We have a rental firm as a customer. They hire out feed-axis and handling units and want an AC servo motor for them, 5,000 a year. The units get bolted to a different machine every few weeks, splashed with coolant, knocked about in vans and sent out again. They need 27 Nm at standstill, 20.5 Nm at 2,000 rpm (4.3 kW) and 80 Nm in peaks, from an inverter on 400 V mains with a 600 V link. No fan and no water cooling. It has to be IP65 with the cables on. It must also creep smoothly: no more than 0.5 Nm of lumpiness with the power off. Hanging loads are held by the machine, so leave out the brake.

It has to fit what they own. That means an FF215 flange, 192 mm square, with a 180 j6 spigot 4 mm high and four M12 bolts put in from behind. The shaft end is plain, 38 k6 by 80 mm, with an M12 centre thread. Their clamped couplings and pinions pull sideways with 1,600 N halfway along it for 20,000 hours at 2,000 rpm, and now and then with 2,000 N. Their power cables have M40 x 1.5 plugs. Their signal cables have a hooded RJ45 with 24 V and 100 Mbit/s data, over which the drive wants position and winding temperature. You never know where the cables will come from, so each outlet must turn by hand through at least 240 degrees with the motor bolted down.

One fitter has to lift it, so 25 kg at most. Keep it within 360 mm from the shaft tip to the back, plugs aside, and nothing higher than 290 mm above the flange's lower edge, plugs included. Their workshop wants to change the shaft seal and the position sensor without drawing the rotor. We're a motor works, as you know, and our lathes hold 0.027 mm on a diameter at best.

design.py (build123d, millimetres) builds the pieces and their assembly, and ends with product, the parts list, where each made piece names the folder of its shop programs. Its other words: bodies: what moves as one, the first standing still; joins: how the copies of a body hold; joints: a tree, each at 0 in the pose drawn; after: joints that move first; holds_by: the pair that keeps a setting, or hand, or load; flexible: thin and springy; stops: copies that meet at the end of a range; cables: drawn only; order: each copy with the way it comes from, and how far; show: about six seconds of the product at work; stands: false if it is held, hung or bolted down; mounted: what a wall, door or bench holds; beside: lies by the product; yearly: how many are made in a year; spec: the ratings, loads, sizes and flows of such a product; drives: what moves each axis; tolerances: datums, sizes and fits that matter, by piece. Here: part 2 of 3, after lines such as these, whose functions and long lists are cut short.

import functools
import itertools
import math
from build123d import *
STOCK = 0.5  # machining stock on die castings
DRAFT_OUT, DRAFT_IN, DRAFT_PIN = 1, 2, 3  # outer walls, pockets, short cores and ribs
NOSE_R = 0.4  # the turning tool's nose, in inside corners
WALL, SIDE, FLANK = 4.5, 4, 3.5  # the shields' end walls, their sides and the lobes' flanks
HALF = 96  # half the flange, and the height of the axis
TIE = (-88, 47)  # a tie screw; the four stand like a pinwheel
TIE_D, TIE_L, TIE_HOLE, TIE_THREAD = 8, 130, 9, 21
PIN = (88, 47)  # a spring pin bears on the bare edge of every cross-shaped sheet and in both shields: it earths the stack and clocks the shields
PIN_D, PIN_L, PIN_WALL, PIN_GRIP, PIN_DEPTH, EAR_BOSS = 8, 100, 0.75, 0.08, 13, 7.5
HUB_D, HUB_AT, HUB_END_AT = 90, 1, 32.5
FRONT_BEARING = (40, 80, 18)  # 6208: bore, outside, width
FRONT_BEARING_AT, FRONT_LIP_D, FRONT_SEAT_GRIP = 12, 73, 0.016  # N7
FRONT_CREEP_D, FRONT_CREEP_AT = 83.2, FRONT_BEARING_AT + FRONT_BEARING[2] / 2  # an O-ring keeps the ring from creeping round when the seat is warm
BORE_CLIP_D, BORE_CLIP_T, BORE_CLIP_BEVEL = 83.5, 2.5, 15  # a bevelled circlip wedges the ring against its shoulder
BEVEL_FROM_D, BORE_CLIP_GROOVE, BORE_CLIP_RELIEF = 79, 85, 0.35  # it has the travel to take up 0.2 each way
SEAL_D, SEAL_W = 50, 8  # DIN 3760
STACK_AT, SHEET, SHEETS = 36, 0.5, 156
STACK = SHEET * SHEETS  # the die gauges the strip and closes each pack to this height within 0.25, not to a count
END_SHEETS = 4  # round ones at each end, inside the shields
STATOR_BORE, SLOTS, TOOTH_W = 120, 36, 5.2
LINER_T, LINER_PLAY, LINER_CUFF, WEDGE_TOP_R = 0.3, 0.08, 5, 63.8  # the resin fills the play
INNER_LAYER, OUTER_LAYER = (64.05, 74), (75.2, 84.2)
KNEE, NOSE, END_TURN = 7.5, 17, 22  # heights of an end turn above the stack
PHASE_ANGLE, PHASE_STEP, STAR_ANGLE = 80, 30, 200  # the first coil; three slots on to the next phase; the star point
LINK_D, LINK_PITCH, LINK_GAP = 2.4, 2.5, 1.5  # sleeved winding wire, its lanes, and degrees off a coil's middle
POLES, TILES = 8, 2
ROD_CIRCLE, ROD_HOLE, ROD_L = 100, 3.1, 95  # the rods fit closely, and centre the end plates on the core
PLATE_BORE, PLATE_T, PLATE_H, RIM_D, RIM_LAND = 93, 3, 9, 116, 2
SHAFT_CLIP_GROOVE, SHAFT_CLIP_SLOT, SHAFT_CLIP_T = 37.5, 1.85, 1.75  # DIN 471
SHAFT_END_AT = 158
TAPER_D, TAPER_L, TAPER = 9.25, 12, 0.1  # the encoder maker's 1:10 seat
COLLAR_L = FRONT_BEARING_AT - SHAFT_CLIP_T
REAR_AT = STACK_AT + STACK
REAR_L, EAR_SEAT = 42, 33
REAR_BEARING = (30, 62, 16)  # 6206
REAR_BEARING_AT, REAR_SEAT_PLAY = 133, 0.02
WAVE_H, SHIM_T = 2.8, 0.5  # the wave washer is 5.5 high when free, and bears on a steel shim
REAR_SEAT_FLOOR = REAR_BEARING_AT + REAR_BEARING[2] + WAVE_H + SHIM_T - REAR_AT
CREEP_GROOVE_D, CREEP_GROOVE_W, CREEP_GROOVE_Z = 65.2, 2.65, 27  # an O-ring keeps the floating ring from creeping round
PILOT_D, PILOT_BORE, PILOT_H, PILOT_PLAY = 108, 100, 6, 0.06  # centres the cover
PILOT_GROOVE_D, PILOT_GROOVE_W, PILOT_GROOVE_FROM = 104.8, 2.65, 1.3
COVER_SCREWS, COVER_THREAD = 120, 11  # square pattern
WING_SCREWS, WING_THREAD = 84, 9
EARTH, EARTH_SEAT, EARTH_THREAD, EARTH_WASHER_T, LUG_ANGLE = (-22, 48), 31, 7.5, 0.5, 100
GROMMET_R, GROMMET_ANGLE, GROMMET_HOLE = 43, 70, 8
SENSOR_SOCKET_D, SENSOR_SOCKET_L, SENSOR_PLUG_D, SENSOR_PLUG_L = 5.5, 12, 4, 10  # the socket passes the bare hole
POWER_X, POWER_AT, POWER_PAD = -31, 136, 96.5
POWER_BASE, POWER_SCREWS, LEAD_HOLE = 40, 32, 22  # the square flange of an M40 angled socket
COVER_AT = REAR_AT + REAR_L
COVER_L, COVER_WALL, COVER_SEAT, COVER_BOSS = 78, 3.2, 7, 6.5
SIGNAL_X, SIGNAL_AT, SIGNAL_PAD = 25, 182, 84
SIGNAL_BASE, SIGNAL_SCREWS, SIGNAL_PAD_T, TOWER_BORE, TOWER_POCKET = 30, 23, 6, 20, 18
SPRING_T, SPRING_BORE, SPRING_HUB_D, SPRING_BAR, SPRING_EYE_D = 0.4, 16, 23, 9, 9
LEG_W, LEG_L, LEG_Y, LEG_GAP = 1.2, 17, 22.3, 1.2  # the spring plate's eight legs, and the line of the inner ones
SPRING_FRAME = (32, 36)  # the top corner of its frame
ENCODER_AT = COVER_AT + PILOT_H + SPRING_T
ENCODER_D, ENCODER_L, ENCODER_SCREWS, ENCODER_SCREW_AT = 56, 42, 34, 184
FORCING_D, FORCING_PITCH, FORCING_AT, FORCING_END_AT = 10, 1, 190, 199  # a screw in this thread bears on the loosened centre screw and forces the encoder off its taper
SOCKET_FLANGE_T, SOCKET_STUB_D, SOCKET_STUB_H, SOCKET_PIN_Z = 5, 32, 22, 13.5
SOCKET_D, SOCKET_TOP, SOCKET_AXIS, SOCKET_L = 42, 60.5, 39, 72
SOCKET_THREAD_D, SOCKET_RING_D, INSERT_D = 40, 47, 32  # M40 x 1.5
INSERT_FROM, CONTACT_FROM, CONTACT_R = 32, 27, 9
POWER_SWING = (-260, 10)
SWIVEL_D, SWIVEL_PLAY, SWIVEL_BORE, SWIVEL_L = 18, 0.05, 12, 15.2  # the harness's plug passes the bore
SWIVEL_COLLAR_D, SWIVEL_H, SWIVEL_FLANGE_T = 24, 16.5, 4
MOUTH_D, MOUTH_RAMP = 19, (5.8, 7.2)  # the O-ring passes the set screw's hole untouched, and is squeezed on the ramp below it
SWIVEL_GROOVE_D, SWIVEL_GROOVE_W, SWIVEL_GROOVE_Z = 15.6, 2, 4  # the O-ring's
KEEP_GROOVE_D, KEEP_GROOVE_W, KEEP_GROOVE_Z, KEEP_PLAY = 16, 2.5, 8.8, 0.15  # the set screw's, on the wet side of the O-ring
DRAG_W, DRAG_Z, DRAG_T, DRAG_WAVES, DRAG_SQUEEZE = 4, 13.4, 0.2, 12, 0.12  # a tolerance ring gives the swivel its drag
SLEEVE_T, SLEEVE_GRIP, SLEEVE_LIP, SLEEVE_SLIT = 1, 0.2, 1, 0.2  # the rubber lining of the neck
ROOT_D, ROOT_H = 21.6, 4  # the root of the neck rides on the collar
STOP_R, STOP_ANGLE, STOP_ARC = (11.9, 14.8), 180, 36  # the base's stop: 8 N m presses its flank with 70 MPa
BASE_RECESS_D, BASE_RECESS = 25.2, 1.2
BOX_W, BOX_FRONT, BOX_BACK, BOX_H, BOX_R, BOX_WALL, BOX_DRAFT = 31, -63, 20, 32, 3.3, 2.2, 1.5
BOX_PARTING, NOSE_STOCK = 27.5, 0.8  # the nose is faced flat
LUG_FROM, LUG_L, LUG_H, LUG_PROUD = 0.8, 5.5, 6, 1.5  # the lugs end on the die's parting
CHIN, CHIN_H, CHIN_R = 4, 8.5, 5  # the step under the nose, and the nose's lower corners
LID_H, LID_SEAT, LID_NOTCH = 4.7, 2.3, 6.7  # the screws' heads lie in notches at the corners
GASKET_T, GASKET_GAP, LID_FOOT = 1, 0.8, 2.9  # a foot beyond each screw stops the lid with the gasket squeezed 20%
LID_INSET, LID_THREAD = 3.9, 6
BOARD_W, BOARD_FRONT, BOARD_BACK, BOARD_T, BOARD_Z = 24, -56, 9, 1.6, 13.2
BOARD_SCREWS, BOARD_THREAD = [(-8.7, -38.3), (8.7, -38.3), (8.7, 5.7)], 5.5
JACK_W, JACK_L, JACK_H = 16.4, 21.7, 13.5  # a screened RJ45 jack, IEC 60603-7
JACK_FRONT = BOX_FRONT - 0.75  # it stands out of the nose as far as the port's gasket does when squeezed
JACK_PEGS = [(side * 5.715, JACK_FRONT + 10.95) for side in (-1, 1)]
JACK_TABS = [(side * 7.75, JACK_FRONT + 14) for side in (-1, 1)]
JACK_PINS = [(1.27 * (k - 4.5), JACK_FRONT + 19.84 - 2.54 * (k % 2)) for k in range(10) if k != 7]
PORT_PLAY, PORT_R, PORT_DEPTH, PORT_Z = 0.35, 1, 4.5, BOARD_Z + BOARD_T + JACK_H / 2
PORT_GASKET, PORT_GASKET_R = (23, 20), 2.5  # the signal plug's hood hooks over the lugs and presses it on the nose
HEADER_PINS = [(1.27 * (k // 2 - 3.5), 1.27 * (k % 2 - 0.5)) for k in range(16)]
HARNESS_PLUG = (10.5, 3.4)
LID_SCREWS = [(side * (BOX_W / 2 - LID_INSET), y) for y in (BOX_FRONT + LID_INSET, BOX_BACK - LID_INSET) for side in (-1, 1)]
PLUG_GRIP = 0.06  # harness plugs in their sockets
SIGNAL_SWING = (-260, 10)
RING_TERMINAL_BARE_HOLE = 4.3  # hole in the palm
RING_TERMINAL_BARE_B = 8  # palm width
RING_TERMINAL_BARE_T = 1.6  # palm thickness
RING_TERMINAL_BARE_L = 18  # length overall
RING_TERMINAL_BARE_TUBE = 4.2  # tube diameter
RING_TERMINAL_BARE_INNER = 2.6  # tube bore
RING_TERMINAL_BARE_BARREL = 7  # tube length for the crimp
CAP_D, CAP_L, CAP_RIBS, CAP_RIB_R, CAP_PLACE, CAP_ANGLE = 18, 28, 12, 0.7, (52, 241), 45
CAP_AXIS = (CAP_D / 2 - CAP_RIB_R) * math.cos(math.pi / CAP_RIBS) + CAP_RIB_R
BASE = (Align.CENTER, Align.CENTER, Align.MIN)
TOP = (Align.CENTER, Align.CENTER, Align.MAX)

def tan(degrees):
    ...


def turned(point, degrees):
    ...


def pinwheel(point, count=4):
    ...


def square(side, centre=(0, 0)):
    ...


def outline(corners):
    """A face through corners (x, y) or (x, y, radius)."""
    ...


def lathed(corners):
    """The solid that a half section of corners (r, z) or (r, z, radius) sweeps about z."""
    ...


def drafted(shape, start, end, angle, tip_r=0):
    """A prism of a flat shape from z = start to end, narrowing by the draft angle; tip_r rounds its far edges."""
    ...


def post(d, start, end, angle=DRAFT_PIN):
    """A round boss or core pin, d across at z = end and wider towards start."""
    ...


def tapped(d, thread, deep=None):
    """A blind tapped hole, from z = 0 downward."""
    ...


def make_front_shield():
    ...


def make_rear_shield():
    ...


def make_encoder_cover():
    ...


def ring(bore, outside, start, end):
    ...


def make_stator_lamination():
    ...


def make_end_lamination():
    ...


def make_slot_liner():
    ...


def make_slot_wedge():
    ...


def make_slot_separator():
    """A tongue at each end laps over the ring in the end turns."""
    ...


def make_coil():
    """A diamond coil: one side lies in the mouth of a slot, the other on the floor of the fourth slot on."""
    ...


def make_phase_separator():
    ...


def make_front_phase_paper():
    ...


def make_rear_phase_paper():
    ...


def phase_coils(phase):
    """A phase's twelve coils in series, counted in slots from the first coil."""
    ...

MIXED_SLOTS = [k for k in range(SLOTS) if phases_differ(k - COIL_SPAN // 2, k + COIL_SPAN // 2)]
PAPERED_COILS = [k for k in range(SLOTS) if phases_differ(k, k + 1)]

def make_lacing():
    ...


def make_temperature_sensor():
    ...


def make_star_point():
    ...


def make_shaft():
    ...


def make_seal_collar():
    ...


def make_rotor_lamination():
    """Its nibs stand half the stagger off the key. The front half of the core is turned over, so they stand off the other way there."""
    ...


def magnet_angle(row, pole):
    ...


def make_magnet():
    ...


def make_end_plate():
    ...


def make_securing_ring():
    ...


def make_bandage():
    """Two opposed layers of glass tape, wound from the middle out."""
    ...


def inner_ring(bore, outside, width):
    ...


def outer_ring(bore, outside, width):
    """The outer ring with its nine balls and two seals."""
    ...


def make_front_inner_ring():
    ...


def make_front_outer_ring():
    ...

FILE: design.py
def make_rear_inner_ring():
    return inner_ring(*REAR_BEARING)


def make_rear_outer_ring():
    return outer_ring(*REAR_BEARING)


def make_bore_circlip():
    outer, lug, back, hole, gap = BORE_CLIP_D / 2, 8.5, 7, 3, 10
    reach, across = outer - lug + hole, gap / 2 + hole
    with BuildPart() as clip:
        with BuildSketch():
            Circle(outer)
            with Locations((0, -0.2 * back)):
                Circle(outer - 0.8 * back, mode=Mode.SUBTRACT)
            eyes = [(side * across, -math.sqrt(reach ** 2 - across ** 2)) for side in (-1, 1)]
            with Locations(*eyes):
                Circle(hole + 0.5)
                Circle(hole / 2, mode=Mode.SUBTRACT)
            Rectangle(gap, 2 * outer, align=(Align.CENTER, Align.MAX), mode=Mode.SUBTRACT)
        extrude(amount=BORE_CLIP_T)
        rim = outer + 1
        add(lathed([(BEVEL_FROM_D / 2, 0), (rim, 0), (rim, (rim - BEVEL_FROM_D / 2) * tan(BORE_CLIP_BEVEL))]), mode=Mode.SUBTRACT)
    return clip.part


def make_shaft_circlip():
    inner, lug, back, hole, gap = SHAFT_CLIP_GROOVE / 2, 6, 4.4, 2.5, 5.6
    reach, across = inner + lug - hole, gap / 2 + hole
    with BuildPart() as clip:
        with BuildSketch():
            with Locations((0, 0.2 * back)):
                Circle(inner + 0.8 * back)
            eyes = [(side * across, -math.sqrt(reach ** 2 - across ** 2)) for side in (-1, 1)]
            with Locations(*eyes):
                Circle(hole + 0.1)
                Circle(hole / 2, mode=Mode.SUBTRACT)
            Circle(inner, mode=Mode.SUBTRACT)
            Rectangle(gap, inner + 2 * lug, align=(Align.CENTER, Align.MAX), mode=Mode.SUBTRACT)
        extrude(amount=SHAFT_CLIP_T)
    return clip.part


def make_wave_washer():
    bore, outside, sheet = 52.3, 61.6, 0.7
    wave = (WAVE_H - sheet) / 2
    edges = [Edge.make_spline([(*turned((d / 2, 0), a), wave + wave * math.cos(math.radians(3 * a))) for a in range(0, 360, 10)], periodic=True) for d in (bore, outside)]
    with BuildPart() as washer:
        extrude(Face.make_surface_from_curves(*edges), amount=sheet, dir=(0, 0, 1))
    return washer.part


def make_bearing_shim():
    with BuildPart() as shim:
        add(ring(50, REAR_BEARING[1] - 0.4, 0, SHIM_T))
    return shim.part


def make_earth_washer():
    with BuildPart() as washer:
        add(ring(4.3, 8, 0, EARTH_WASHER_T))
    return washer.part


def make_shaft_seal():
    r, out, w = SEAL_D / 2, FRONT_BEARING[1] / 2, SEAL_W
    case = [(r + 4.5, 0), (out - 0.6, 0), (out, 0.8), (out, w - 0.8), (out - 0.6, w), (out - 2.5, w), (out - 2.5, 2.6)]
    lips = [(r + 2.6, 2.6), (r + 2.4, 4.6), (r + 3.4, 5.2), (r + 3.4, 6.6), (r + 2.4, 7.6), (r + 1.8, 7.6), (r, 5.8), (r + 1.4, 2.6), (r, 1.4), (r, 0.9), (r + 1.2, 0.8), (r + 4.2, 0.8)]
    with BuildPart() as seal:
        add(lathed(case + lips))
    return seal.part


def o_ring(middle_d, cord):
    with BuildPart() as seal:
        Torus(middle_d / 2, cord / 2)
    return seal.part


def make_cover_o_ring():
    return o_ring((PILOT_GROOVE_D + PILOT_D) / 2, 2)


def make_bearing_o_ring():
    return o_ring((CREEP_GROOVE_D + REAR_BEARING[1]) / 2, 2)


def make_front_bearing_o_ring():
    return o_ring((FRONT_CREEP_D + FRONT_BEARING[1]) / 2, 2)


def make_power_base_o_ring():
    return o_ring(28.5, 1.5)


def make_power_swivel_o_ring():
    return o_ring(SOCKET_STUB_D - 1.5, 2)


def make_signal_base_o_ring():
    return o_ring(23.5, 1.5)


def make_signal_swivel_o_ring():
    return o_ring((SWIVEL_GROOVE_D + SWIVEL_D) / 2, 1.5)


def make_grommet():
    r, bore = GROMMET_HOLE / 2, SENSOR_SOCKET_D / 2 - 0.1
    with BuildPart() as grommet:
        add(lathed([(bore, -1.5), (r - 0.4, -1.5), (r + 0.4, -0.3), (r + 0.4, 0), (r, 0), (r, WALL), (r + 1.3, WALL), (r + 1.3, WALL + 1.5, 0.6), (bore, WALL + 1.5)]))
    return grommet.part


def make_sensor_socket():
    """From its mouth downward."""
    with BuildPart() as socket:
        Cylinder(SENSOR_SOCKET_D / 2, SENSOR_SOCKET_L, align=TOP)
        chamfer(socket.faces().sort_by(Axis.Z)[0].edges(), 0.6)
        with BuildSketch():
            add(keyed(SENSOR_PLUG_D))
        extrude(amount=-SENSOR_PLUG_L / 2, mode=Mode.SUBTRACT)
    return socket.part


def make_sensor_plug():
    with BuildPart() as plug:
        Cylinder(SENSOR_SOCKET_D / 2, SENSOR_PLUG_L / 2, align=BASE)
        chamfer(plug.faces().sort_by(Axis.Z)[-1].edges(), 0.6)
        with BuildSketch():
            add(keyed(SENSOR_PLUG_D + PLUG_GRIP))
        extrude(amount=-SENSOR_PLUG_L / 2)
    return plug.part


def keyed(d):
    """A round plug's section, with the flat that keys it."""
    with BuildSketch(mode=Mode.PRIVATE) as sketch:
        Circle(d / 2)
        with Locations((0, 0.15 * d)):
            Rectangle(d, d, mode=Mode.INTERSECT)
    return sketch.sketch


# ---------------------------------------------------------------- Encoder
def make_spring_plate():
    """Stiff against turning, soft every other way. The encoder's bar hangs in a frame on four legs that give along y;
    the frame hangs on the shield's two screws by four that give along x. A run-out of 0.05 puts 5 N on the encoder."""
    inner_end, outer_end = SPRING_BAR / 2 + LEG_L, SPRING_EYE_D / 2 + LEG_L
    leg_x, eyes = WING_SCREWS / 2, pinwheel((WING_SCREWS / 2, 0), 2)
    side = [(leg_x + LEG_W / 2, outer_end + 3, 2), (*SPRING_FRAME, 2)]
    top = [*side, *[(-x, y, r) for x, y, r in reversed(side)]]
    with BuildPart() as plate:
        with BuildSketch() as flat:
            add(outline([*top, *[(-x, -y, r) for x, y, r in top]]))
            # The windows that free the inner legs, and the slots behind these
            with Locations(*pinwheel((SPRING_BAR / 2 + LEG_L / 2, 0), 2)):
                RectangleRounded(LEG_L, 2 * LEG_Y - LEG_W, 0.5, mode=Mode.SUBTRACT)
            with Locations(*pinwheel((0, LEG_Y + (LEG_W + LEG_GAP) / 2), 2)):
                SlotOverall(2 * inner_end, LEG_GAP, mode=Mode.SUBTRACT)
            # The windows that free the outer legs
            wide = (SPRING_EYE_D - LEG_W) / 2 + LEG_GAP
            with Locations(*pinwheel((leg_x - (LEG_W + wide) / 2, 0), 2)):
                RectangleRounded(wide, 2 * outer_end, 0.5, mode=Mode.SUBTRACT)
            Circle(SPRING_HUB_D / 2)
            with Locations(*eyes):
                Circle(SPRING_EYE_D / 2)
            rounds = [edge for edge in flat.edges().filter_by(GeomType.CIRCLE) if edge.radius > 4]
            fillet([v for edge in rounds for v in edge.vertices() if abs(v.Y) > 1], 0.5)
            Circle(SPRING_BORE / 2, mode=Mode.SUBTRACT)
            with Locations(*eyes):
                Circle(4.5 / 2, mode=Mode.SUBTRACT)
            with Locations(*pinwheel((0, ENCODER_SCREWS / 2), 2)):
                Circle(3.4 / 2, mode=Mode.SUBTRACT)
        extrude(amount=SPRING_T)
    return plate.part


def make_encoder_body():
    r = ENCODER_D / 2
    with BuildPart() as body:
        add(lathed([(6.05, 0), (21, 0), (21, 3), (r - 1, 3), (r, 4), (r, 28), (r - 1, 28), (r - 1, ENCODER_L, 2), (6.05, ENCODER_L)]))
        with Locations(*pinwheel((0, ENCODER_SCREWS / 2), 2)):
            Cylinder(1.5, 8, align=BASE, mode=Mode.SUBTRACT)
        with Locations((0, 16, ENCODER_L)):  # the keyed socket for the harness
            Box(15, 6, 4, align=TOP, mode=Mode.SUBTRACT)
    return body.part


def make_encoder_shaft():
    seat, nose = ENCODER_SCREW_AT - SHAFT_END_AT, TAPER_L - 1
    start, end = FORCING_AT - SHAFT_END_AT, FORCING_END_AT - SHAFT_END_AT
    thread, core = FORCING_D / 2, (FORCING_D - FORCING_PITCH) / 2  # the centre screw's head passes the core
    with BuildPart() as shaft:
        add(lathed([(2.65, -nose), ((TAPER_D - TAPER * nose) / 2, -nose), (TAPER_D / 2 + TAPER, 2), (6, 2), (6, end), (thread, end), (thread, start), (core, start), (core, seat), (2.65, seat)]))
    return shaft.part


def make_encoder_plug():
    with BuildPart() as plug:
        Box(15 + PLUG_GRIP, 6 + PLUG_GRIP, 4, align=TOP)
        Box(17, 8, 6, align=BASE)
        chamfer(plug.faces().sort_by(Axis.Z)[-1].edges(), 0.8)
    return plug.part


# ---------------------------------------------------------------- Power socket
def make_socket_flange():
    r, lead = SOCKET_STUB_D / 2, LEAD_HOLE / 2
    with BuildPart() as flange:
        with BuildSketch():
            RectangleRounded(POWER_BASE, POWER_BASE, 3.5)
            with Locations(*square(POWER_SCREWS)):
                Circle(4.3 / 2, mode=Mode.SUBTRACT)
        extrude(amount=SOCKET_FLANGE_T)
        add(lathed([(0, 1), (r, 1), (r, 17.2), (r - 1.55, 17.2), (r - 1.55, 19.8), (r, 19.8), (r, SOCKET_STUB_H - 0.6), (r - 0.6, SOCKET_STUB_H), (0, SOCKET_STUB_H)]))
        add(post(2 * lead, -1, SOCKET_STUB_H + 1, 0), mode=Mode.SUBTRACT)
        add(ring(26.4, 30.4, -1, 1.2), mode=Mode.SUBTRACT)
        # The track of the head's pin, whose ends are the swivel's stops
        low, high = POWER_SWING
        with BuildSketch(Plane.XZ.rotated((0, 0, low)), mode=Mode.PRIVATE) as track:
            with Locations((r, SOCKET_PIN_Z)):
                Rectangle(4, 3.1)
        revolve(track.sketch, Axis.Z, high - low, mode=Mode.SUBTRACT)
        with PolarLocations(0, 2, low, high - low, endpoint=True):
            with Locations((r, 0, SOCKET_PIN_Z)):
                Box(4, 3, 3.1, mode=Mode.SUBTRACT)
    return flange.part


def along_barrel(y):
    return Plane((0, y, SOCKET_AXIS), x_dir=(1, 0, 0), z_dir=(0, 1, 0))


def make_socket_head():
    r, thread, big, foot = SOCKET_D / 2, SOCKET_THREAD_D / 2, SOCKET_RING_D / 2, SOCKET_FLANGE_T
    with BuildPart() as head:
        add(lathed([(0, foot), (18.7, foot), (18.7, 9.6), (r - 0.8, 10.6), (r - 0.8, 15.6), (r + 0.3, 16), (r + 0.3, 17), (r - 1.4, 17.6), (r - 1.4, 19), (r, 22), (r, SOCKET_TOP + 1), (0, SOCKET_TOP + 1)]))
        with Locations((0, 20, SOCKET_AXIS)):  # the saddle that runs on over the barrel
            Box(27, 40, SOCKET_TOP + 1 - SOCKET_AXIS, align=BASE)
        with Locations((0, 0, SOCKET_TOP - 48)):  # the arched crown
            Cylinder(48, 120, rotation=(90, 0, 0), mode=Mode.INTERSECT)
        with Locations(along_barrel(0)):
            add(lathed([(0, 0), (thread, 0), (thread, 36), (big - 1.5, 37.5), (big - 1.5, 46), (big - 0.8, 46), (big, 46.8), (big, 54.2), (big - 0.8, 55),
                        (thread - 1, 55), (thread - 1, 57), (thread, 58), (thread, SOCKET_L - 1), (thread - 1, SOCKET_L), (0, SOCKET_L)]))
            add(lathed([(0, 0), (14, 0), (14, INSERT_FROM), (INSERT_D / 2, INSERT_FROM), (INSERT_D / 2, SOCKET_L - 1), (INSERT_D / 2 + 1, SOCKET_L), (0, SOCKET_L)]), mode=Mode.SUBTRACT)
        stub = SOCKET_STUB_D / 2 + 0.05
        add(lathed([(0, foot), (stub + 0.6, foot), (stub, foot + 1), (stub, SOCKET_STUB_H + 0.3), (15, SOCKET_STUB_H + 0.3), (15, SOCKET_TOP - 5, 4), (0, SOCKET_TOP - 5)]), mode=Mode.SUBTRACT)
        with Locations((r - 3, 0, SOCKET_PIN_Z)):
            Cylinder(1.5, 8, rotation=(0, 90, 0), mode=Mode.SUBTRACT)
    return head.part


POWER_CONTACTS = pinwheel((CONTACT_R, 0))
BRAKE_CONTACTS = [(side * 7, -7.5) for side in (-1, 1)]


def make_socket_insert():
    length = SOCKET_L - 2 - INSERT_FROM
    with BuildPart() as insert:
        add(lathed([(0, 0), (INSERT_D / 2, 0), (INSERT_D / 2, length), (INSERT_D / 2 - 1.5, length), (INSERT_D / 2 - 1.5, 19), (0, 19)]))
        with Locations((0, 1.5 - INSERT_D / 2, 19)):  # the key
            Box(3, 2.4, length - 20, align=BASE)
        with Locations(*POWER_CONTACTS):
            Cylinder(2.5, 19, align=BASE, mode=Mode.SUBTRACT)
        with Locations(*BRAKE_CONTACTS):
            Cylinder(1.5, 19, align=BASE, mode=Mode.SUBTRACT)
    return insert.part


def contact(barrel, pin):
    crimp, shoulder, tip = INSERT_FROM - CONTACT_FROM, 19, 35
    with BuildPart() as part:
        add(lathed([(barrel / 2 - 0.7, -crimp), (barrel / 2, -crimp), (barrel / 2, shoulder), (pin / 2, shoulder), (pin / 2, tip, 0.4 * pin), (0, tip), (0, 3), (barrel / 2 - 0.7, 3)]))
    return part.part


def make_power_contact():
    return contact(5, 3.6)


def make_brake_contact():
    return contact(3, 2)


def make_ring_terminal_bare_lug():
    end = RING_TERMINAL_BARE_L - RING_TERMINAL_BARE_B / 2
    with BuildPart() as lug:
        with BuildSketch():
            Circle(RING_TERMINAL_BARE_B / 2)
            with Locations((RING_TERMINAL_BARE_B / 4, 0)):
                Rectangle(RING_TERMINAL_BARE_B / 2 + 0.2, RING_TERMINAL_BARE_B)
            Circle(RING_TERMINAL_BARE_HOLE / 2, mode=Mode.SUBTRACT)
        extrude(amount=RING_TERMINAL_BARE_T)
        with BuildSketch(Plane.YZ.offset(RING_TERMINAL_BARE_B / 2)):  # the flat palm opens into the tube
            with Locations((0, RING_TERMINAL_BARE_T / 2)):
                RectangleRounded(RING_TERMINAL_BARE_B, RING_TERMINAL_BARE_T, 0.2 * RING_TERMINAL_BARE_T)
        with BuildSketch(Plane.YZ.offset(end - RING_TERMINAL_BARE_BARREL)):
            with Locations((0, RING_TERMINAL_BARE_TUBE / 2)):
                RectangleRounded(RING_TERMINAL_BARE_TUBE, RING_TERMINAL_BARE_TUBE, RING_TERMINAL_BARE_TUBE / 2 - 0.02)  # as good as round
        loft()
        with BuildSketch(Plane.YZ.offset(end - RING_TERMINAL_BARE_BARREL)):
            with Locations((0, RING_TERMINAL_BARE_TUBE / 2)):
                Circle(RING_TERMINAL_BARE_TUBE / 2)
        extrude(amount=RING_TERMINAL_BARE_BARREL)
        with BuildSketch(Plane.YZ.offset(end)):
            with Locations((0, RING_TERMINAL_BARE_TUBE / 2)):
                Circle(RING_TERMINAL_BARE_INNER / 2)
        extrude(amount=-RING_TERMINAL_BARE_BARREL, mode=Mode.SUBTRACT)
        with Locations((end - RING_TERMINAL_BARE_BARREL + 1.3, 0, RING_TERMINAL_BARE_TUBE)):
            Cylinder(0.8, RING_TERMINAL_BARE_TUBE, mode=Mode.SUBTRACT)  # to see that the wire is home
    return lug.part


# ---------------------------------------------------------------- Interface module
@functools.cache
def swivel_base_casting():
    half = SIGNAL_BASE / 2
    with BuildPart() as casting:
        add(drafted(outline([(x, y, 3.5) for x, y in square(2 * half)]), -STOCK, SWIVEL_FLANGE_T, DRAFT_PIN))
        r = SWIVEL_COLLAR_D / 2
        add(lathed([(0, 1), (r + 1.5, 1), (r + 1.5, SWIVEL_FLANGE_T), (r + 0.3, SWIVEL_FLANGE_T, 0.8), (r, SWIVEL_H + STOCK), (0, SWIVEL_H + STOCK)]))
        # A rib takes the set screw, and rises past the collar as the swivel's stop
        flanks = [turned((STOP_R[k], 0), STOP_ANGLE + side * STOP_ARC / 2) for k, side in ((0, -1), (1, -1), (1, 1), (0, 1))]
        add(drafted(outline(flanks), SWIVEL_H + ROOT_H - 0.3, SWIVEL_FLANGE_T - 1, -DRAFT_IN))
        add(post(SWIVEL_D - 2.4, -1, SWIVEL_H + 1, DRAFT_IN), mode=Mode.SUBTRACT)
    return casting.part


def swivel_bore():
    r, mouth, seat = SWIVEL_D / 2, MOUTH_D / 2, ROOT_D / 2 + 0.3
    return [(BASE_RECESS_D / 2, 0), (BASE_RECESS_D / 2, BASE_RECESS), (r, BASE_RECESS), (r, MOUTH_RAMP[0]), (mouth, MOUTH_RAMP[1]),
            (mouth, SWIVEL_H - 0.8), (mouth + 0.3, SWIVEL_H), (seat, SWIVEL_H, NOSE_R / 2), (seat, SWIVEL_H + 1)]


def make_swivel_base():
    with BuildPart() as base:
        add(swivel_base_casting())
        split(bisect_by=Plane.XY, keep=Keep.TOP)
        add(lathed([(0, 0), *swivel_bore(), (0, SWIVEL_H + 1)]), mode=Mode.SUBTRACT)
        with Locations(*square(SIGNAL_SCREWS)):
            add(post(3.4, -1, SWIVEL_FLANGE_T + 1, 0), mode=Mode.SUBTRACT)
        with Locations(toward_stop(0)):
            add(post(3, 0, SIGNAL_BASE, 0), mode=Mode.SUBTRACT)
    return base.part


def toward_stop(r):
    """A plane on the set screw's axis, r from the swivel's, that faces out."""
    return Plane((*turned((r, 0), STOP_ANGLE), KEEP_GROOVE_Z), x_dir=(0, 0, 1), z_dir=(*turned((1, 0), STOP_ANGLE), 0))


def box_corners(inset=0.0, stock=0.0):
    x, front, back = BOX_W / 2 - inset, BOX_FRONT + inset - stock, BOX_BACK - inset
    return [(a, b, BOX_R - inset) for a, b in ((x, front), (x, back), (-x, back), (-x, front))]


def box_room(boss_r):
    """The inside of housing and lid, round a screw boss in each corner."""
    x, front, back = BOX_W / 2 - BOX_WALL, BOX_FRONT + BOX_WALL, BOX_BACK - BOX_WALL
    step = LID_INSET + boss_r - BOX_WALL
    side = [(x - step, front, 1.5), (x - step, front + step, boss_r - 0.3), (x, front + step, 1.5), (x, back - step, 1.5), (x - step, back - step, boss_r - 0.3), (x - step, back, 1.5)]
    return [*side, *[(-a, b, r) for a, b, r in reversed(side)]]


@functools.cache
def interface_housing_casting():
    chin, neck_end = BOX_FRONT + CHIN, -ROOT_H - SWIVEL_L
    with BuildPart() as casting:
        add(drafted(outline(box_corners(stock=NOSE_STOCK)), BOX_PARTING, 0, BOX_DRAFT, 1.5))
        add(drafted(outline(box_corners(stock=NOSE_STOCK)), BOX_PARTING, BOX_H + STOCK, BOX_DRAFT))
        add(drafted(outline(box_room(2.3)), BOX_H + STOCK, BOX_WALL, BOX_DRAFT), mode=Mode.SUBTRACT)
        # The step under the nose
        x = BOX_W / 2 - 1.5
        add(drafted(outline([(-x, BOX_FRONT + 1.8), (x, BOX_FRONT + 1.8), (x, chin + BOX_WALL + 0.8), (-x, chin + BOX_WALL + 0.8)]), 1.5, CHIN_H + BOX_WALL, BOX_DRAFT))
        step = drafted(outline([(-BOX_W, BOX_FRONT - 3), (BOX_W, BOX_FRONT - 3), (BOX_W, chin + 0.5), (-BOX_W, chin + 0.5)]), -1, CHIN_H + CHIN_R + 1, DRAFT_PIN)
        x = BOX_W / 2 - (BOX_PARTING - CHIN_H) * tan(BOX_DRAFT) - 0.1
        cheeks = [(x, CHIN_H, CHIN_R), (x + BOX_H * tan(2 * DRAFT_PIN), CHIN_H + BOX_H)]
        nose = Solid.extrude(Plane.XZ * outline([*cheeks, *[(-c[0], *c[1:]) for c in reversed(cheeks)]]), (0, 2 * BOX_FRONT, 0))
        add(step - nose, mode=Mode.SUBTRACT)
        # A lug on each cheek for the hood of the signal plug
        root, tip, front = BOX_W / 2 - 1.5, BOX_W / 2 + LUG_PROUD, BOX_FRONT + LUG_FROM
        for side in (-1, 1):
            lug = [(side * root, front), (side * tip, front, 0.8), (side * tip, front + LUG_L, 0.8), (side * root, front + LUG_L)]
            add(drafted(outline(lug), BOX_PARTING, BOX_PARTING - LUG_H, DRAFT_PIN))
        # Posts for the board, each webbed to the wall, and the swivel's neck
        with Locations(*BOARD_SCREWS):
            add(post(5.2, 1, BOARD_Z + STOCK, DRAFT_IN))
        for x, y in BOARD_SCREWS:
            wall, back = math.copysign(BOX_W / 2 - 1.5, x), y + 2.4 if y < 0 else BOX_BACK - LID_INSET
            add(drafted(outline([(x, y - 2.4), (wall, y - 2.4), (wall, back), (x, back)]), 1.5, BOARD_Z - 1, DRAFT_IN))
        add(post(ROOT_D, 1, -ROOT_H - STOCK, DRAFT_IN))
        # The tooth that meets the base's stop at both ends of the swing
        first, last = STOP_ANGLE + STOP_ARC / 2 - SIGNAL_SWING[0] - 360, STOP_ANGLE - STOP_ARC / 2 - SIGNAL_SWING[1]
        tooth = [turned((r, 0), a) for r, a in ((SWIVEL_D / 2, first), (STOP_R[1], first), (STOP_R[1], (first + last) / 2), (STOP_R[1], last), (SWIVEL_D / 2, last))]
        add(drafted(outline(tooth), 0.5, STOCK + 0.3 - ROOT_H, DRAFT_IN))
        add(post(MOUTH_D + STOCK, 0, neck_end - STOCK, BOX_DRAFT))
        # The harness's way, with a rounded mouth
        r = SWIVEL_BORE / 2
        top = r + (BOX_WALL - neck_end) * tan(BOX_DRAFT)
        add(lathed([(0, neck_end - 1), (r, neck_end - 1), (top, BOX_WALL, 1.2), (top + 2, BOX_WALL), (top + 2, BOX_WALL + 0.1), (0, BOX_WALL + 0.1)]), mode=Mode.SUBTRACT)
    return casting.part


def neck_profile():
    r, big, end = (SWIVEL_D - SWIVEL_PLAY) / 2, (MOUTH_D - SWIVEL_PLAY) / 2, -ROOT_H - SWIVEL_L
    step = KEEP_GROOVE_Z - SWIVEL_H - ROOT_H
    return [(SWIVEL_BORE / 2 - 1, end), (r - 0.4, end), (r, end + 0.8), (r, step - 0.5), (big, step + 0.5), (big, -ROOT_H, NOSE_R / 2), (ROOT_D / 2 + 1, -ROOT_H)]


def neck_grooves():
    """Diameter, start and end of the O-ring's groove, of the set screw's and of the tolerance ring's."""
    drop = SWIVEL_H + ROOT_H
    grooves = (SWIVEL_GROOVE_D, SWIVEL_GROOVE_W, SWIVEL_GROOVE_Z), (KEEP_GROOVE_D, KEEP_GROOVE_W, KEEP_GROOVE_Z), (SWIVEL_D, DRAG_W + 0.1, DRAG_Z)
    return [(d, z - drop - w / 2, z - drop + w / 2) for d, w, z in grooves]


def make_tolerance_ring():
    """A slit band whose waves are drawn into the bore that they press on."""
    low, high, pitch = SWIVEL_D / 2, MOUTH_D / 2 + DRAG_SQUEEZE - DRAG_T, 350 / DRAG_WAVES
    waves = [(r, (k + share) * pitch) for k in range(DRAG_WAVES) for r, share in ((low, 0.08), (high, 0.42), (high, 0.58), (low, 0.92))]
    with BuildPart() as band:
        with BuildSketch(Plane.XY.offset(-DRAG_W / 2)):
            add(outline([*[turned((r, 0), a) for r, a in waves], *[turned((r + DRAG_T, 0), a) for r, a in reversed(waves)]]))
        extrude(amount=DRAG_W)
    return band.part


def make_interface_housing():
    with BuildPart() as housing:
        add(interface_housing_casting())
        # Turned: the neck
        neck = neck_profile()
        add(lathed([*neck, (neck[-1][0], neck[0][1] - 2), (neck[0][0], neck[0][1] - 2)]), mode=Mode.SUBTRACT)
        for d, start, end in neck_grooves():
            add(ring(d, MOUTH_D + 1, start, end), mode=Mode.SUBTRACT)
        # Milled: rim, posts, threads, nose and port
        split(bisect_by=Plane.XY.offset(BOX_H), keep=Keep.BOTTOM)
        split(bisect_by=Plane.XZ.offset(-BOX_FRONT), keep=Keep.BOTTOM)
        with Locations(*[(x, y, BOX_H) for x, y in LID_SCREWS]):
            add(tapped(2, LID_THREAD), mode=Mode.SUBTRACT)
        with Locations(*[(x, y, BOARD_Z) for x, y in BOARD_SCREWS]):
            add(post(6, 0, 1, 0), mode=Mode.SUBTRACT)
            add(tapped(2.5, BOARD_THREAD), mode=Mode.SUBTRACT)
        with BuildSketch(Plane.XZ.offset(-BOX_FRONT)):
            with Locations((0, PORT_Z)):
                RectangleRounded(JACK_W + 2 * PORT_PLAY, JACK_H + 2 * PORT_PLAY, PORT_R)
        extrude(amount=-PORT_DEPTH, mode=Mode.SUBTRACT)
    return housing.part


def make_port_gasket():
    """It is stuck to the nose, and stretched round the jack."""
    with BuildPart() as gasket:
        with BuildSketch():
            RectangleRounded(*PORT_GASKET, PORT_GASKET_R)
            Rectangle(JACK_W - 0.3, JACK_H - 0.3, mode=Mode.SUBTRACT)
        extrude(amount=GASKET_T)
    return gasket.part


def between_feet(reach, beyond=4):
    """An outline round the lid that cuts each corner, reach from its screw."""
    x, front, back = BOX_W / 2 + beyond, BOX_FRONT - beyond, BOX_BACK + beyond
    cut = 2 * (LID_INSET + beyond) - reach * math.sqrt(2)
    side = [(x - cut, front), (x, front + cut), (x, back - cut), (x - cut, back)]
    return [*side, *[(-a, b) for a, b in reversed(side)]]


@functools.cache
def interface_lid_casting():
    with BuildPart() as casting:
        add(drafted(outline(box_corners()), -GASKET_GAP - STOCK, LID_H, DRAFT_IN, 1))
        add(drafted(outline(box_room(4.6)), -GASKET_GAP - STOCK, LID_H - BOX_WALL, DRAFT_PIN, 0.8), mode=Mode.SUBTRACT)
        notch = drafted(outline([(x, y, LID_NOTCH - LID_INSET) for x, y in square(2 * LID_NOTCH)]), LID_SEAT, LID_H + 1, -DRAFT_PIN)
        with Locations(*[corner[:2] for corner in box_corners()]):
            add(notch, mode=Mode.SUBTRACT)
    return casting.part


def make_interface_lid():
    with BuildPart() as lid:
        add(interface_lid_casting())
        split(bisect_by=Plane.XY.offset(-GASKET_GAP), keep=Keep.TOP)
        extrude(outline(between_feet(LID_FOOT)), amount=-2, mode=Mode.SUBTRACT)
        with Locations(*[(x, y, LID_SEAT) for x, y in LID_SCREWS]):
            Hole(2.4 / 2)
    return lid.part


def make_lid_gasket():
    with BuildPart() as gasket:
        with BuildSketch():
            add(outline(box_corners()))
            add(outline(between_feet(LID_FOOT - 0.35)), mode=Mode.INTERSECT)
            add(outline(box_room(2.6)), mode=Mode.SUBTRACT)
            with Locations(*LID_SCREWS):
                Circle(2.2 / 2, mode=Mode.SUBTRACT)
        extrude(amount=GASKET_T)
    return gasket.part

def make_interface_board():
    with BuildPart() as board:
        with BuildSketch():
            with Locations((0, (BOARD_FRONT + BOARD_BACK) / 2)):
                RectangleRounded(BOARD_W, BOARD_BACK - BOARD_FRONT, 2)
            for places, d in ((BOARD_SCREWS, 2.7), (JACK_PEGS, 3.2), (JACK_TABS, 1.7), (JACK_PINS, 0.9), (HEADER_PINS, 0.65)):
                with Locations(*places):
                    Circle(d / 2, mode=Mode.SUBTRACT)
        extrude(amount=BOARD_T)
    return board.part


def make_signal_jack():
    with BuildPart() as jack:
        with Locations((0, JACK_FRONT + JACK_L / 2, 0)):
            Box(JACK_W, JACK_L, JACK_H, align=BASE)
        with BuildSketch(Plane.XZ.offset(-JACK_FRONT)):  # the plug's mouth and the notch of its latch
            with Locations((0, 5)):
                Rectangle(11.9, 6.9)
            with Locations((0, 9.2)):
                Rectangle(6.2, 2)
            with Locations((0, 10.6)):
                Rectangle(4, 2)
        extrude(amount=-14, mode=Mode.SUBTRACT)
        for places, d in ((JACK_PEGS, 3.1), (JACK_TABS, 0.8), (JACK_PINS, 0.5)):
            with Locations(*places):
                Cylinder(d / 2, 3.2, align=TOP)
    return jack.part


def make_harness_header():
    """A shrouded header that hangs under the board, over the neck."""
    with BuildPart() as header:
        Box(HARNESS_PLUG[0] + 1.4, 5, 5, align=TOP)
        with Locations((0, 0, -1.5)):
            Box(*HARNESS_PLUG, 4, align=TOP, mode=Mode.SUBTRACT)
            with Locations((0, 2, 0)):
                Box(2, 2, 4, align=TOP, mode=Mode.SUBTRACT)
        with Locations(*HEADER_PINS):
            Cylinder(0.22, 2.4, align=BASE)
    return header.part


def make_cable_sleeve():
    """Lines the swivel's neck, so that the harness doesn't chafe. It is slit, and goes round the harness once the plug is through."""
    r, length = SWIVEL_BORE / 2, BOX_WALL + ROOT_H + SWIVEL_L
    bore, wall, lip = r - SLEEVE_T, r + SLEEVE_GRIP, r + SLEEVE_LIP
    with BuildPart() as lining:
        add(lathed([(bore, -SLEEVE_T), (lip, -SLEEVE_T), (lip, 0), (wall, 0), (wall, length), (lip, length), (r - SLEEVE_GRIP, length + SLEEVE_T), (bore, length + SLEEVE_T)]))
        Box(SLEEVE_SLIT, 2 * lip, 3 * length, align=(Align.CENTER, Align.MIN, Align.CENTER), mode=Mode.SUBTRACT)
    return lining.part


def make_harness_plug():
    with BuildPart() as plug:
        Box(*[size + PLUG_GRIP for size in HARNESS_PLUG], 5.5, align=TOP)
        with Locations((0, 2, 0)):
            Box(1.9, 1, 3.4, align=TOP)
    return plug.part


def make_protective_cap():
    r = CAP_D / 2
    with BuildPart() as cap:
        add(lathed([(r - 2, 0), (r - 0.6, 0), (r - 0.6, CAP_L, 6), (0, CAP_L), (0, CAP_L - 1.5), (r - 2, CAP_L - 1.5, 4.6)]))
        with PolarLocations(r - CAP_RIB_R, CAP_RIBS, 180 / CAP_RIBS):
            Cylinder(CAP_RIB_R, CAP_L - 7, align=BASE)
    return cap.part


# ---------------------------------------------------------------- Screws and pins
def cap_screw(d, length):
    """ISO 4762."""
    head, key = {2: (3.8, 1.5), 2.5: (4.5, 2), 3: (5.5, 2.5), 4: (7, 3), 5: (8.5, 4), 8: (13, 6)}[d]
    tip = min(0.12 * d, 0.6)
    with BuildPart() as screw:
        add(lathed([(0, -length), (d / 2 - tip, -length), (d / 2, tip - length), (d / 2, 0), (head / 2, 0), (head / 2, 0.9 * d), (head / 2 - 0.1 * d, d), (0, d)]))
        with BuildSketch(Plane.XY.offset(d)):
            RegularPolygon(key / 2, 6, major_radius=False)
        extrude(amount=-0.55 * d, mode=Mode.SUBTRACT)
    return screw.part


def make_tie_screw():
    return cap_screw(TIE_D, TIE_L)


def make_rotor_tie_rod():
    with BuildPart() as rod:
        Cylinder(1.5, ROD_L, align=TOP)
        chamfer(rod.edges().filter_by(GeomType.CIRCLE), 0.35)
    return rod.part


def make_cover_screw():
    return cap_screw(5, 16)


def make_encoder_centre_screw():
    return cap_screw(5, 50)


def make_socket_screw():
    return cap_screw(4, 10)


def make_screw_m4():
    return cap_screw(4, 8)


def make_swivel_base_screw():
    return cap_screw(3, 10)


def make_encoder_screw():
    return cap_screw(3, 6)


def make_lid_screw():
    return cap_screw(2, 8)


def make_board_screw():
    return cap_screw(2.5, 6)


def make_swivel_pin():
    """ISO 4026 M3 x 6."""
    with BuildPart() as pin:
        add(lathed([(0, -6), (1.15, -6), (1.5, -5.65), (1.5, 0), (0, 0)]))
        with BuildSketch():
            RegularPolygon(0.75, 6, major_radius=False)
        extrude(amount=-2, mode=Mode.SUBTRACT)
    return pin.part


def make_swivel_screw():
    """ISO 4028 M3 x 6, standing on its dog point."""
    with BuildPart() as screw:
        add(lathed([(0, 0), (1, 0), (1, 1.6), (1.2, 1.6), (1.5, 1.9), (1.5, 5.7), (1.2, 6), (0, 6)]))
        with BuildSketch(Plane.XY.offset(6)):
            RegularPolygon(0.75, 6, major_radius=False)
        extrude(amount=-2, mode=Mode.SUBTRACT)
    return screw.part


def make_tie_rod_nut():
    """ISO 10511 M3."""
    with BuildPart() as nut:
        with BuildSketch():
            RegularPolygon(5.5 / 2, 6, major_radius=False, rotation=30)
            Circle(1.5, mode=Mode.SUBTRACT)
        extrude(amount=2.4)
        add(lathed([(1.5, 2.4), (2.6, 2.4), (2.6, 3.6), (2.2, 4), (1.5, 4)]))
    return nut.part


def make_earth_pin():
    """ISO 13337, drawn into the holes that it presses on."""
    r, bore = (PIN_D + PIN_GRIP) / 2, PIN_D / 2 - PIN_WALL
    with BuildPart() as pin:
        add(lathed([(bore, 0), (r - 0.4, 0), (r, 1.5), (r, PIN_L - 1.5), (r - 0.4, PIN_L), (bore, PIN_L)]))
        with Locations((r, 0, 0)):
            Box(PIN_D, 1, PIN_L, align=BASE, mode=Mode.SUBTRACT)
    return pin.part


# ---------------------------------------------------------------- Places
MOTOR = Plane((0, 0, HALF), x_dir=(-1, 0, 0), z_dir=(0, 1, 0)).location
POWER = Location((-POWER_X, POWER_AT, HALF + POWER_PAD))
SIGNAL = Location((-SIGNAL_X, SIGNAL_AT, HALF + SIGNAL_PAD))
BOX = SIGNAL * Pos(0, 0, SWIVEL_H + ROOT_H)
LID = BOX * Pos(0, 0, BOX_H + GASKET_GAP)
BOARD = BOX * Pos(0, 0, BOARD_Z)
SENSOR_PLACE, SENSOR_MOUTH_AT = turned((GROMMET_R, 0), GROMMET_ANGLE), COVER_AT + 4
INSERT = POWER * along_barrel(INSERT_FROM).location


def at(station, point=(0, 0), angle=0, flip=False):
    """A place on the motor; flip turns the piece to face the shaft end."""
    return MOTOR * Pos(*point, station) * Rot(0, 0, angle) * Rot(180 * flip, 0, 0)


if __name__ == "__main__":
    stator_sheet, end_sheet, rotor_sheet = make_stator_lamination(), make_end_lamination(), make_rotor_lamination()
    divider, front_paper, rear_paper = make_slot_separator(), make_front_phase_paper(), make_rear_phase_paper()
    liner, wedge, coil, magnet = make_slot_liner(), make_slot_wedge(), make_coil(), make_magnet()
    separator, lacing, plate, securing = make_phase_separator(), make_lacing(), make_end_plate(), make_securing_ring()
    tie_screw, rod, nut = make_tie_screw(), make_rotor_tie_rod(), make_tie_rod_nut()
    screw_m4, cover_screw, socket_screw, encoder_screw = make_screw_m4(), make_cover_screw(), make_socket_screw(), make_encoder_screw()
    base_screw, lid_screw, board_screw = make_swivel_base_screw(), make_lid_screw(), make_board_screw()
    power_contact, brake_contact = make_power_contact(), make_brake_contact()
    slot_angles = [PHASE_ANGLE + 360 * k / SLOTS for k in range(SLOTS)]
    rods = pinwheel((ROD_CIRCLE / 2, 0))
    assembly = Compound(children=[
        at(0) * make_front_shield(),  # Front shield-1
        *[at(STACK_AT + k * SHEET) * stator_sheet for k in range(SHEETS)],  # Stator lamination
        *[at(start + k * SHEET) * end_sheet for start in (STACK_AT - END_SHEETS * SHEET, REAR_AT) for k in range(END_SHEETS)],  # End lamination
        *[at(STACK_AT, angle=a) * liner for a in slot_angles],  # Slot liner
        *[at(STACK_AT, angle=a) * wedge for a in slot_angles],  # Slot wedge
        *[at(STACK_AT, angle=a) * coil for a in slot_angles],  # Coil
        *[at(STACK_AT, angle=slot_angles[k]) * divider for k in MIXED_SLOTS],  # Slot separator
        *[at(STACK_AT, angle=slot_angles[k]) * front_paper for k in PAPERED_COILS],  # Front phase paper
        *[at(REAR_AT, angle=slot_angles[k]) * rear_paper for k in PAPERED_COILS],  # Rear phase paper
        at(STACK_AT - LINER_CUFF, flip=True) * separator,  # Phase separator-1
        at(REAR_AT + LINER_CUFF) * separator,  # Phase separator-2
        at(STACK_AT - NOSE) * lacing,  # Lacing-1
        at(REAR_AT + NOSE) * lacing,  # Lacing-2
        at(REAR_AT + END_TURN, angle=GROMMET_ANGLE) * make_temperature_sensor(),  # Temperature sensor-1
        at(REAR_AT + END_TURN, angle=STAR_ANGLE) * make_star_point(),  # Star point-1
        at(STACK_AT + (STACK - PIN_L) / 2, PIN) * make_earth_pin(),  # Earth pin-1
        at(REAR_AT) * make_rear_shield(),  # Rear shield-1
        *[at(REAR_AT + EAR_SEAT, p) * tie_screw for p in pinwheel(TIE)],  # Tie screw
        at(0) * make_shaft(),  # Shaft-1
        *[(at(STACK_AT + (k + 1) * SHEET, angle=180, flip=True) if k < SHEETS // 2 else at(STACK_AT + k * SHEET)) * rotor_sheet for k in range(SHEETS)],  # Rotor lamination
        *[at(STACK_AT + k * STACK / TILES, angle=magnet_angle(k, p)) * magnet for k in range(TILES) for p in range(POLES)],  # Magnet
        at(STACK_AT, flip=True) * plate,  # End plate-1
        at(REAR_AT) * plate,  # End plate-2
        *[at(STACK_AT + (STACK + ROD_L) / 2, p) * rod for p in rods],  # Rotor tie rod
        *[at(s, p, 90 * k, flip) * nut for s, flip in ((STACK_AT - PLATE_T, True), (REAR_AT + PLATE_T, False)) for k, p in enumerate(rods)],  # Tie rod nut
        at(STACK_AT) * make_bandage(),  # Bandage-1
        at(STACK_AT - PLATE_H, flip=True) * securing,  # Securing ring-1
        at(REAR_AT + PLATE_H) * securing,  # Securing ring-2
        at(FRONT_BEARING_AT) * make_front_inner_ring(),  # Front inner ring-1
        at(FRONT_BEARING_AT) * make_front_outer_ring(),  # Front outer ring-1
        at(FRONT_CREEP_AT) * make_front_bearing_o_ring(),  # Front bearing O-ring-1
        at(FRONT_BEARING_AT - BORE_CLIP_T) * make_bore_circlip(),  # Bore circlip-1
        at(COLLAR_L) * make_shaft_circlip(),  # Shaft circlip-1
        at(0) * make_seal_collar(),  # Seal collar-1
        at(HUB_AT) * make_shaft_seal(),  # Shaft seal-1
        at(REAR_BEARING_AT) * make_rear_inner_ring(),  # Rear inner ring-1
        at(REAR_BEARING_AT) * make_rear_outer_ring(),  # Rear outer ring-1
        at(REAR_BEARING_AT + REAR_BEARING[2]) * make_wave_washer(),  # Wave washer-1
        at(REAR_AT + REAR_SEAT_FLOOR - SHIM_T) * make_bearing_shim(),  # Bearing shim-1
        at(REAR_AT + CREEP_GROOVE_Z) * make_bearing_o_ring(),  # Bearing O-ring-1
        at(COVER_AT - WALL, SENSOR_PLACE) * make_grommet(),  # Grommet-1
        at(SENSOR_MOUTH_AT, SENSOR_PLACE) * make_sensor_socket(),  # Sensor socket-1
        at(SENSOR_MOUTH_AT, SENSOR_PLACE) * make_sensor_plug(),  # Sensor plug-1
        at(REAR_AT + EARTH_SEAT, EARTH, LUG_ANGLE, flip=True) * make_ring_terminal_bare_lug(),  # Earth lug-1
        at(REAR_AT + EARTH_SEAT - RING_TERMINAL_BARE_T, EARTH, flip=True) * make_earth_washer(),  # Earth washer-1
        at(REAR_AT + EARTH_SEAT - RING_TERMINAL_BARE_T - EARTH_WASHER_T, EARTH, flip=True) * screw_m4,  # Screw M4-1
        at(COVER_AT + PILOT_H) * make_spring_plate(),  # Spring plate-1
        *[at(ENCODER_AT, p) * screw_m4 for p in pinwheel((WING_SCREWS / 2, 0), 2)],  # Screw M4
        at(ENCODER_AT) * make_encoder_body(),  # Encoder body-1
        at(SHAFT_END_AT) * make_encoder_shaft(),  # Encoder shaft-1
        *[at(COVER_AT + PILOT_H, p, flip=True) * encoder_screw for p in pinwheel((0, ENCODER_SCREWS / 2), 2)],  # Encoder screw
        at(ENCODER_SCREW_AT) * make_encoder_centre_screw(),  # Encoder centre screw-1
        at(ENCODER_AT + ENCODER_L, (0, 16)) * make_encoder_plug(),  # Encoder plug-1
        at(COVER_AT + PILOT_GROOVE_FROM + PILOT_GROOVE_W / 2) * make_cover_o_ring(),  # Cover O-ring-1
        at(COVER_AT) * make_encoder_cover(),  # Encoder cover-1
        *[at(COVER_AT + COVER_BOSS, p) * cover_screw for p in square(COVER_SCREWS)],  # Cover screw
        POWER * Pos(0, 0, 0.6) * make_power_base_o_ring(),  # Power base O-ring-1
        POWER * make_socket_flange(),  # Socket flange-1
        *[POWER * Pos(x, y, SOCKET_FLANGE_T) * socket_screw for x, y in square(POWER_SCREWS)],  # Socket screw
        POWER * Pos(0, 0, 18.5) * make_power_swivel_o_ring(),  # Power swivel O-ring-1
        POWER * make_socket_head(),  # Socket head-1
        INSERT * make_socket_insert(),  # Socket insert-1
        *[INSERT * Pos(x, y, 0) * power_contact for x, y in POWER_CONTACTS],  # Power contact
        *[INSERT * Pos(x, y, 0) * brake_contact for x, y in BRAKE_CONTACTS],  # Brake contact
        POWER * Pos(SOCKET_STUB_D / 2 + 4.3, 0, SOCKET_PIN_Z) * Rot(0, 90, 0) * make_swivel_pin(),  # Swivel pin-1
        SIGNAL * Pos(0, 0, BASE_RECESS / 2) * make_signal_base_o_ring(),  # Signal base O-ring-1
        SIGNAL * make_swivel_base(),  # Swivel base-1
        *[SIGNAL * Pos(x, y, SWIVEL_FLANGE_T) * base_screw for x, y in square(SIGNAL_SCREWS)],  # Swivel base screw
        SIGNAL * Pos(0, 0, SWIVEL_GROOVE_Z) * make_signal_swivel_o_ring(),  # Signal swivel O-ring-1
        BOX * make_interface_housing(),  # Interface housing-1
        SIGNAL * toward_stop(KEEP_GROOVE_D / 2 + KEEP_PLAY).location * make_swivel_screw(),  # Swivel screw-1
        SIGNAL * Pos(0, 0, DRAG_Z) * make_tolerance_ring(),  # Tolerance ring-1
        BOX * Pos(0, BOX_FRONT, PORT_Z) * Rot(90, 0, 0) * make_port_gasket(),  # Port gasket-1
        BOARD * make_interface_board(),  # Interface board-1
        BOARD * Pos(0, 0, BOARD_T) * make_signal_jack(),  # Signal jack-1
        BOARD * make_harness_header(),  # Harness header-1
        BOARD * Pos(0, 0, -1.5) * make_harness_plug(),  # Harness plug-1
        BOX * Pos(0, 0, -ROOT_H - SWIVEL_L) * make_cable_sleeve(),  # Cable sleeve-1
        *[BOARD * Pos(x, y, BOARD_T) * board_screw for x, y in BOARD_SCREWS],  # Board screw
        LID * Pos(0, 0, -(GASKET_GAP + GASKET_T) / 2) * make_lid_gasket(),  # Lid gasket-1
        LID * make_interface_lid(),  # Interface lid-1
        *[LID * Pos(x, y, LID_SEAT) * lid_screw for x, y in LID_SCREWS],  # Lid screw
        Pos(*CAP_PLACE, CAP_AXIS) * Rot(0, 0, CAP_ANGLE) * Rot(0, 90, 0) * make_protective_cap(),  # Protective cap-1
    ])


# ---------------------------------------------------------------- Product
def copies(name, count, first=1):
    return [f"{name}-{k}" for k in range(first, count + 1)]


def put(names, way=None, travel=0):
    names = [names] if isinstance(names, str) else names
    return {"put": names, "from": way, "travel": travel} if way else {"put": names}


def wound(name):
    return {"put": [name], "in_place": "wound"}


def band(limits, drawn_over=0):
    """A fit's limits, counted from a size that is drawn so much over the nominal one."""
    return [round(limit - drawn_over, 3) for limit in limits]


def coil_at(angle):
    return f"Coil-{(angle - PHASE_ANGLE) % 360 * SLOTS // 360 + 1}"


def way_point(body, point, heading):
    return [body, list(point), list(heading)]


def on_end_turns(radius, angle, lift):
    """A point that lies on the rear end turns."""
    x, y = turned((radius, 0), angle)
    return (-x, REAR_AT + END_TURN + lift, HALF + y)


def power_lead(finish, inside, neck, contact_at):
    """A 2.5 mm2 lead from the shield up the socket's neck to its contact."""
    x, y, z = -POWER_X, POWER_AT, HALF + POWER_PAD
    return {"d": 3, "finish": finish, "through": [
        *[way_point("frame", *p) for p in inside],
        way_point("frame", (x + neck[0], y + neck[1], z), UP),
        way_point("power swivel", (x + neck[0], y + neck[1], z + 14), UP),
        way_point("power swivel", (x + contact_at[0], y + CONTACT_FROM, z + SOCKET_AXIS - contact_at[1]), BACK)]}


def link(radius, lift, start, end):
    """Sleeved winding wire, laid round the end turns from one angle to another."""
    way, bays = 1 if start < end else -1, math.ceil(abs(end - start) / 20)
    angles = [start + (end - start) * k / bays for k in range(bays + 1)]
    return {"d": LINK_D, "finish": "#e6dfc6 plastic", "through": [
        way_point("frame", on_end_turns(radius, a, lift), (way * math.sin(math.radians(a)), 0, way * math.cos(math.radians(a)))) for a in angles]}


def phase_links(phase):
    """A phase's twelve coils in series, linked inside the end turns, and its tail over them to the star point."""
    coils = [PHASE_ANGLE + 360 * k / SLOTS for k in phase_coils(phase)]
    inside, lane = INNER_LAYER[0] - LINK_PITCH / 2, LINK_PITCH * (phase + 0.6)
    return [*[link(inside, -lane, a - LINK_GAP, b + LINK_GAP) for a, b in zip(coils, coils[1:])],
            link(INNER_LAYER[0] + 0.8 + lane, LINK_PITCH / 2, coils[-1] + 360, STAR_ANGLE - 3.5)]


def signal_lead(d, finish, inside, across):
    """A lead from the encoder's room up the tower and the swivel's neck to the plug under the board."""
    x, y, z = across - SIGNAL_X, SIGNAL_AT, HALF + SIGNAL_PAD
    return {"d": d, "finish": finish, "through": [
        *[way_point("frame", *p) for p in inside],
        way_point("frame", (x, y, z - 6), UP),
        way_point("signal swivel", (x, y, z + SWIVEL_H + ROOT_H + BOARD_Z - 7), UP)]}


FRONT, BACK, UP, DOWN = [0, -1, 0], [0, 1, 0], [0, 0, 1], [0, 0, -1]
PAINT = "#3e4043 paint"
GROMMET_X, GROMMET_Y = SENSOR_PLACE
LUG_X, LUG_Y = (a + b for a, b in zip(EARTH, turned((14, 0), LUG_ANGLE)))
FRONT_UNIT = "deep-groove ball bearing 6208-2RS C3, 40 x 80 x 18"
REAR_UNIT = "deep-groove ball bearing 6206-2RS C3, 30 x 62 x 16"
ENCODER_UNIT = "optical rotary encoder 56 mm, 2048 sine and cosine periods with commutation track, 5 V 0.13 A, taper shaft 1:10 with forcing thread M10 x 1"
SOCKET_UNIT = "angled swivel head of a power socket M40 x 1.5, 3 + PE + 2 poles, 630 V 70 A"
STATOR_SHEETS, ROTOR_SHEETS = copies("Stator lamination", SHEETS), copies("Rotor lamination", SHEETS)
STATOR_PACK = [*copies("End lamination", END_SHEETS), *STATOR_SHEETS, *copies("End lamination", 2 * END_SHEETS, END_SHEETS + 1)]
PAPER = {"bought": "aramid insulating paper tape 20 x 0.25", "material": "paper", "finish": "#e6dfc6 plastic", "grams": 0.2, "flexible": True}
SOCKET_HEAD = ["Socket head-1", "Socket insert-1", *copies("Power contact", 4), *copies("Brake contact", 2)]

product = {
    "name": "AC servo motor, shaft height 100, 27 N m",
    "yearly": 5000,
    "pieces": {
        "Front shield": {"folder": "front_shield", "material": "aluminium A380", "finish": "aluminium"},
        "Rear shield": {"folder": "rear_shield", "material": "aluminium A380", "finish": PAINT},
        "Encoder cover": {"folder": "encoder_cover", "material": "aluminium A380", "finish": PAINT},
        # The sheets are varnished strip; only the outside of the finished stack is painted
        "Stator lamination": {"folder": "stator_lamination", "material": "electrical steel M400-50A", "finish": PAINT},
        "End lamination": {"folder": "end_lamination", "material": "electrical steel M400-50A", "finish": "steel"},
        # Liner and separator are polyester film faced with aramid paper, class F
        "Slot liner": {"folder": "slot_liner", "material": "PET", "finish": "#e6dfc6 plastic", "flexible": True},
        "Slot separator": {"folder": "slot_separator", "material": "PET", "finish": "#e6dfc6 plastic", "flexible": True},
        "Slot wedge": {"folder": "slot_wedge", "material": "PPS-GF40", "finish": "#d2c08a plastic"},
        # Only wire, paper and tapes are bought: coils, papers, separators, lacing and bandage are wound or laid from them in the shop
        "Coil": {"bought": "enamelled copper wire, grade 2 for inverter duty, wound to a coil of 11 turns of 2.5 mm2", "material": "copper", "finish": "copper", "grams": 75},
        "Phase separator": {"bought": "aramid insulating paper tape 12 x 0.4", "material": "paper", "finish": "#e6dfc6 plastic", "grams": 2},
        "Front phase paper": PAPER,
        "Rear phase paper": PAPER,
        "Lacing": {"bought": "glass-fibre lacing tape 6 x 0.6", "material": "glass-fibre fabric", "finish": "white fabric", "grams": 3},
        # Sensor and lead lie in two polyimide sleeves and a glass braid, which gives the 24 V circuit protective separation from the winding (IEC 61800-5-1)
        "Temperature sensor": {"bought": "silicon temperature sensor KTY84-130 with reinforced insulation, 4 kV", "material": "glass", "finish": "white plastic", "grams": 1},
        "Sensor socket": {"bought": "round keyed 2-pole crimp socket 5.5 x 12", "material": "PA6", "finish": "white plastic", "grams": 0.4},
        "Sensor plug": {"bought": "round keyed 2-pole crimp plug 5.5 x 10", "material": "PA6", "finish": "white plastic", "grams": 0.3},
        "Star point": {"bought": "sleeved crimp splice for 3 x 2.5 mm2", "material": "copper", "finish": "yellow plastic", "grams": 3},
        "Earth pin": {"bought": f"slotted spring pin ISO 13337 {PIN_D} x {PIN_L}, light duty", "material": "spring steel", "finish": "bright steel", "grams": 13},
        "Tie screw": {"bought": f"ISO4762 M{TIE_D}x{TIE_L}", "finish": "blackened steel"},
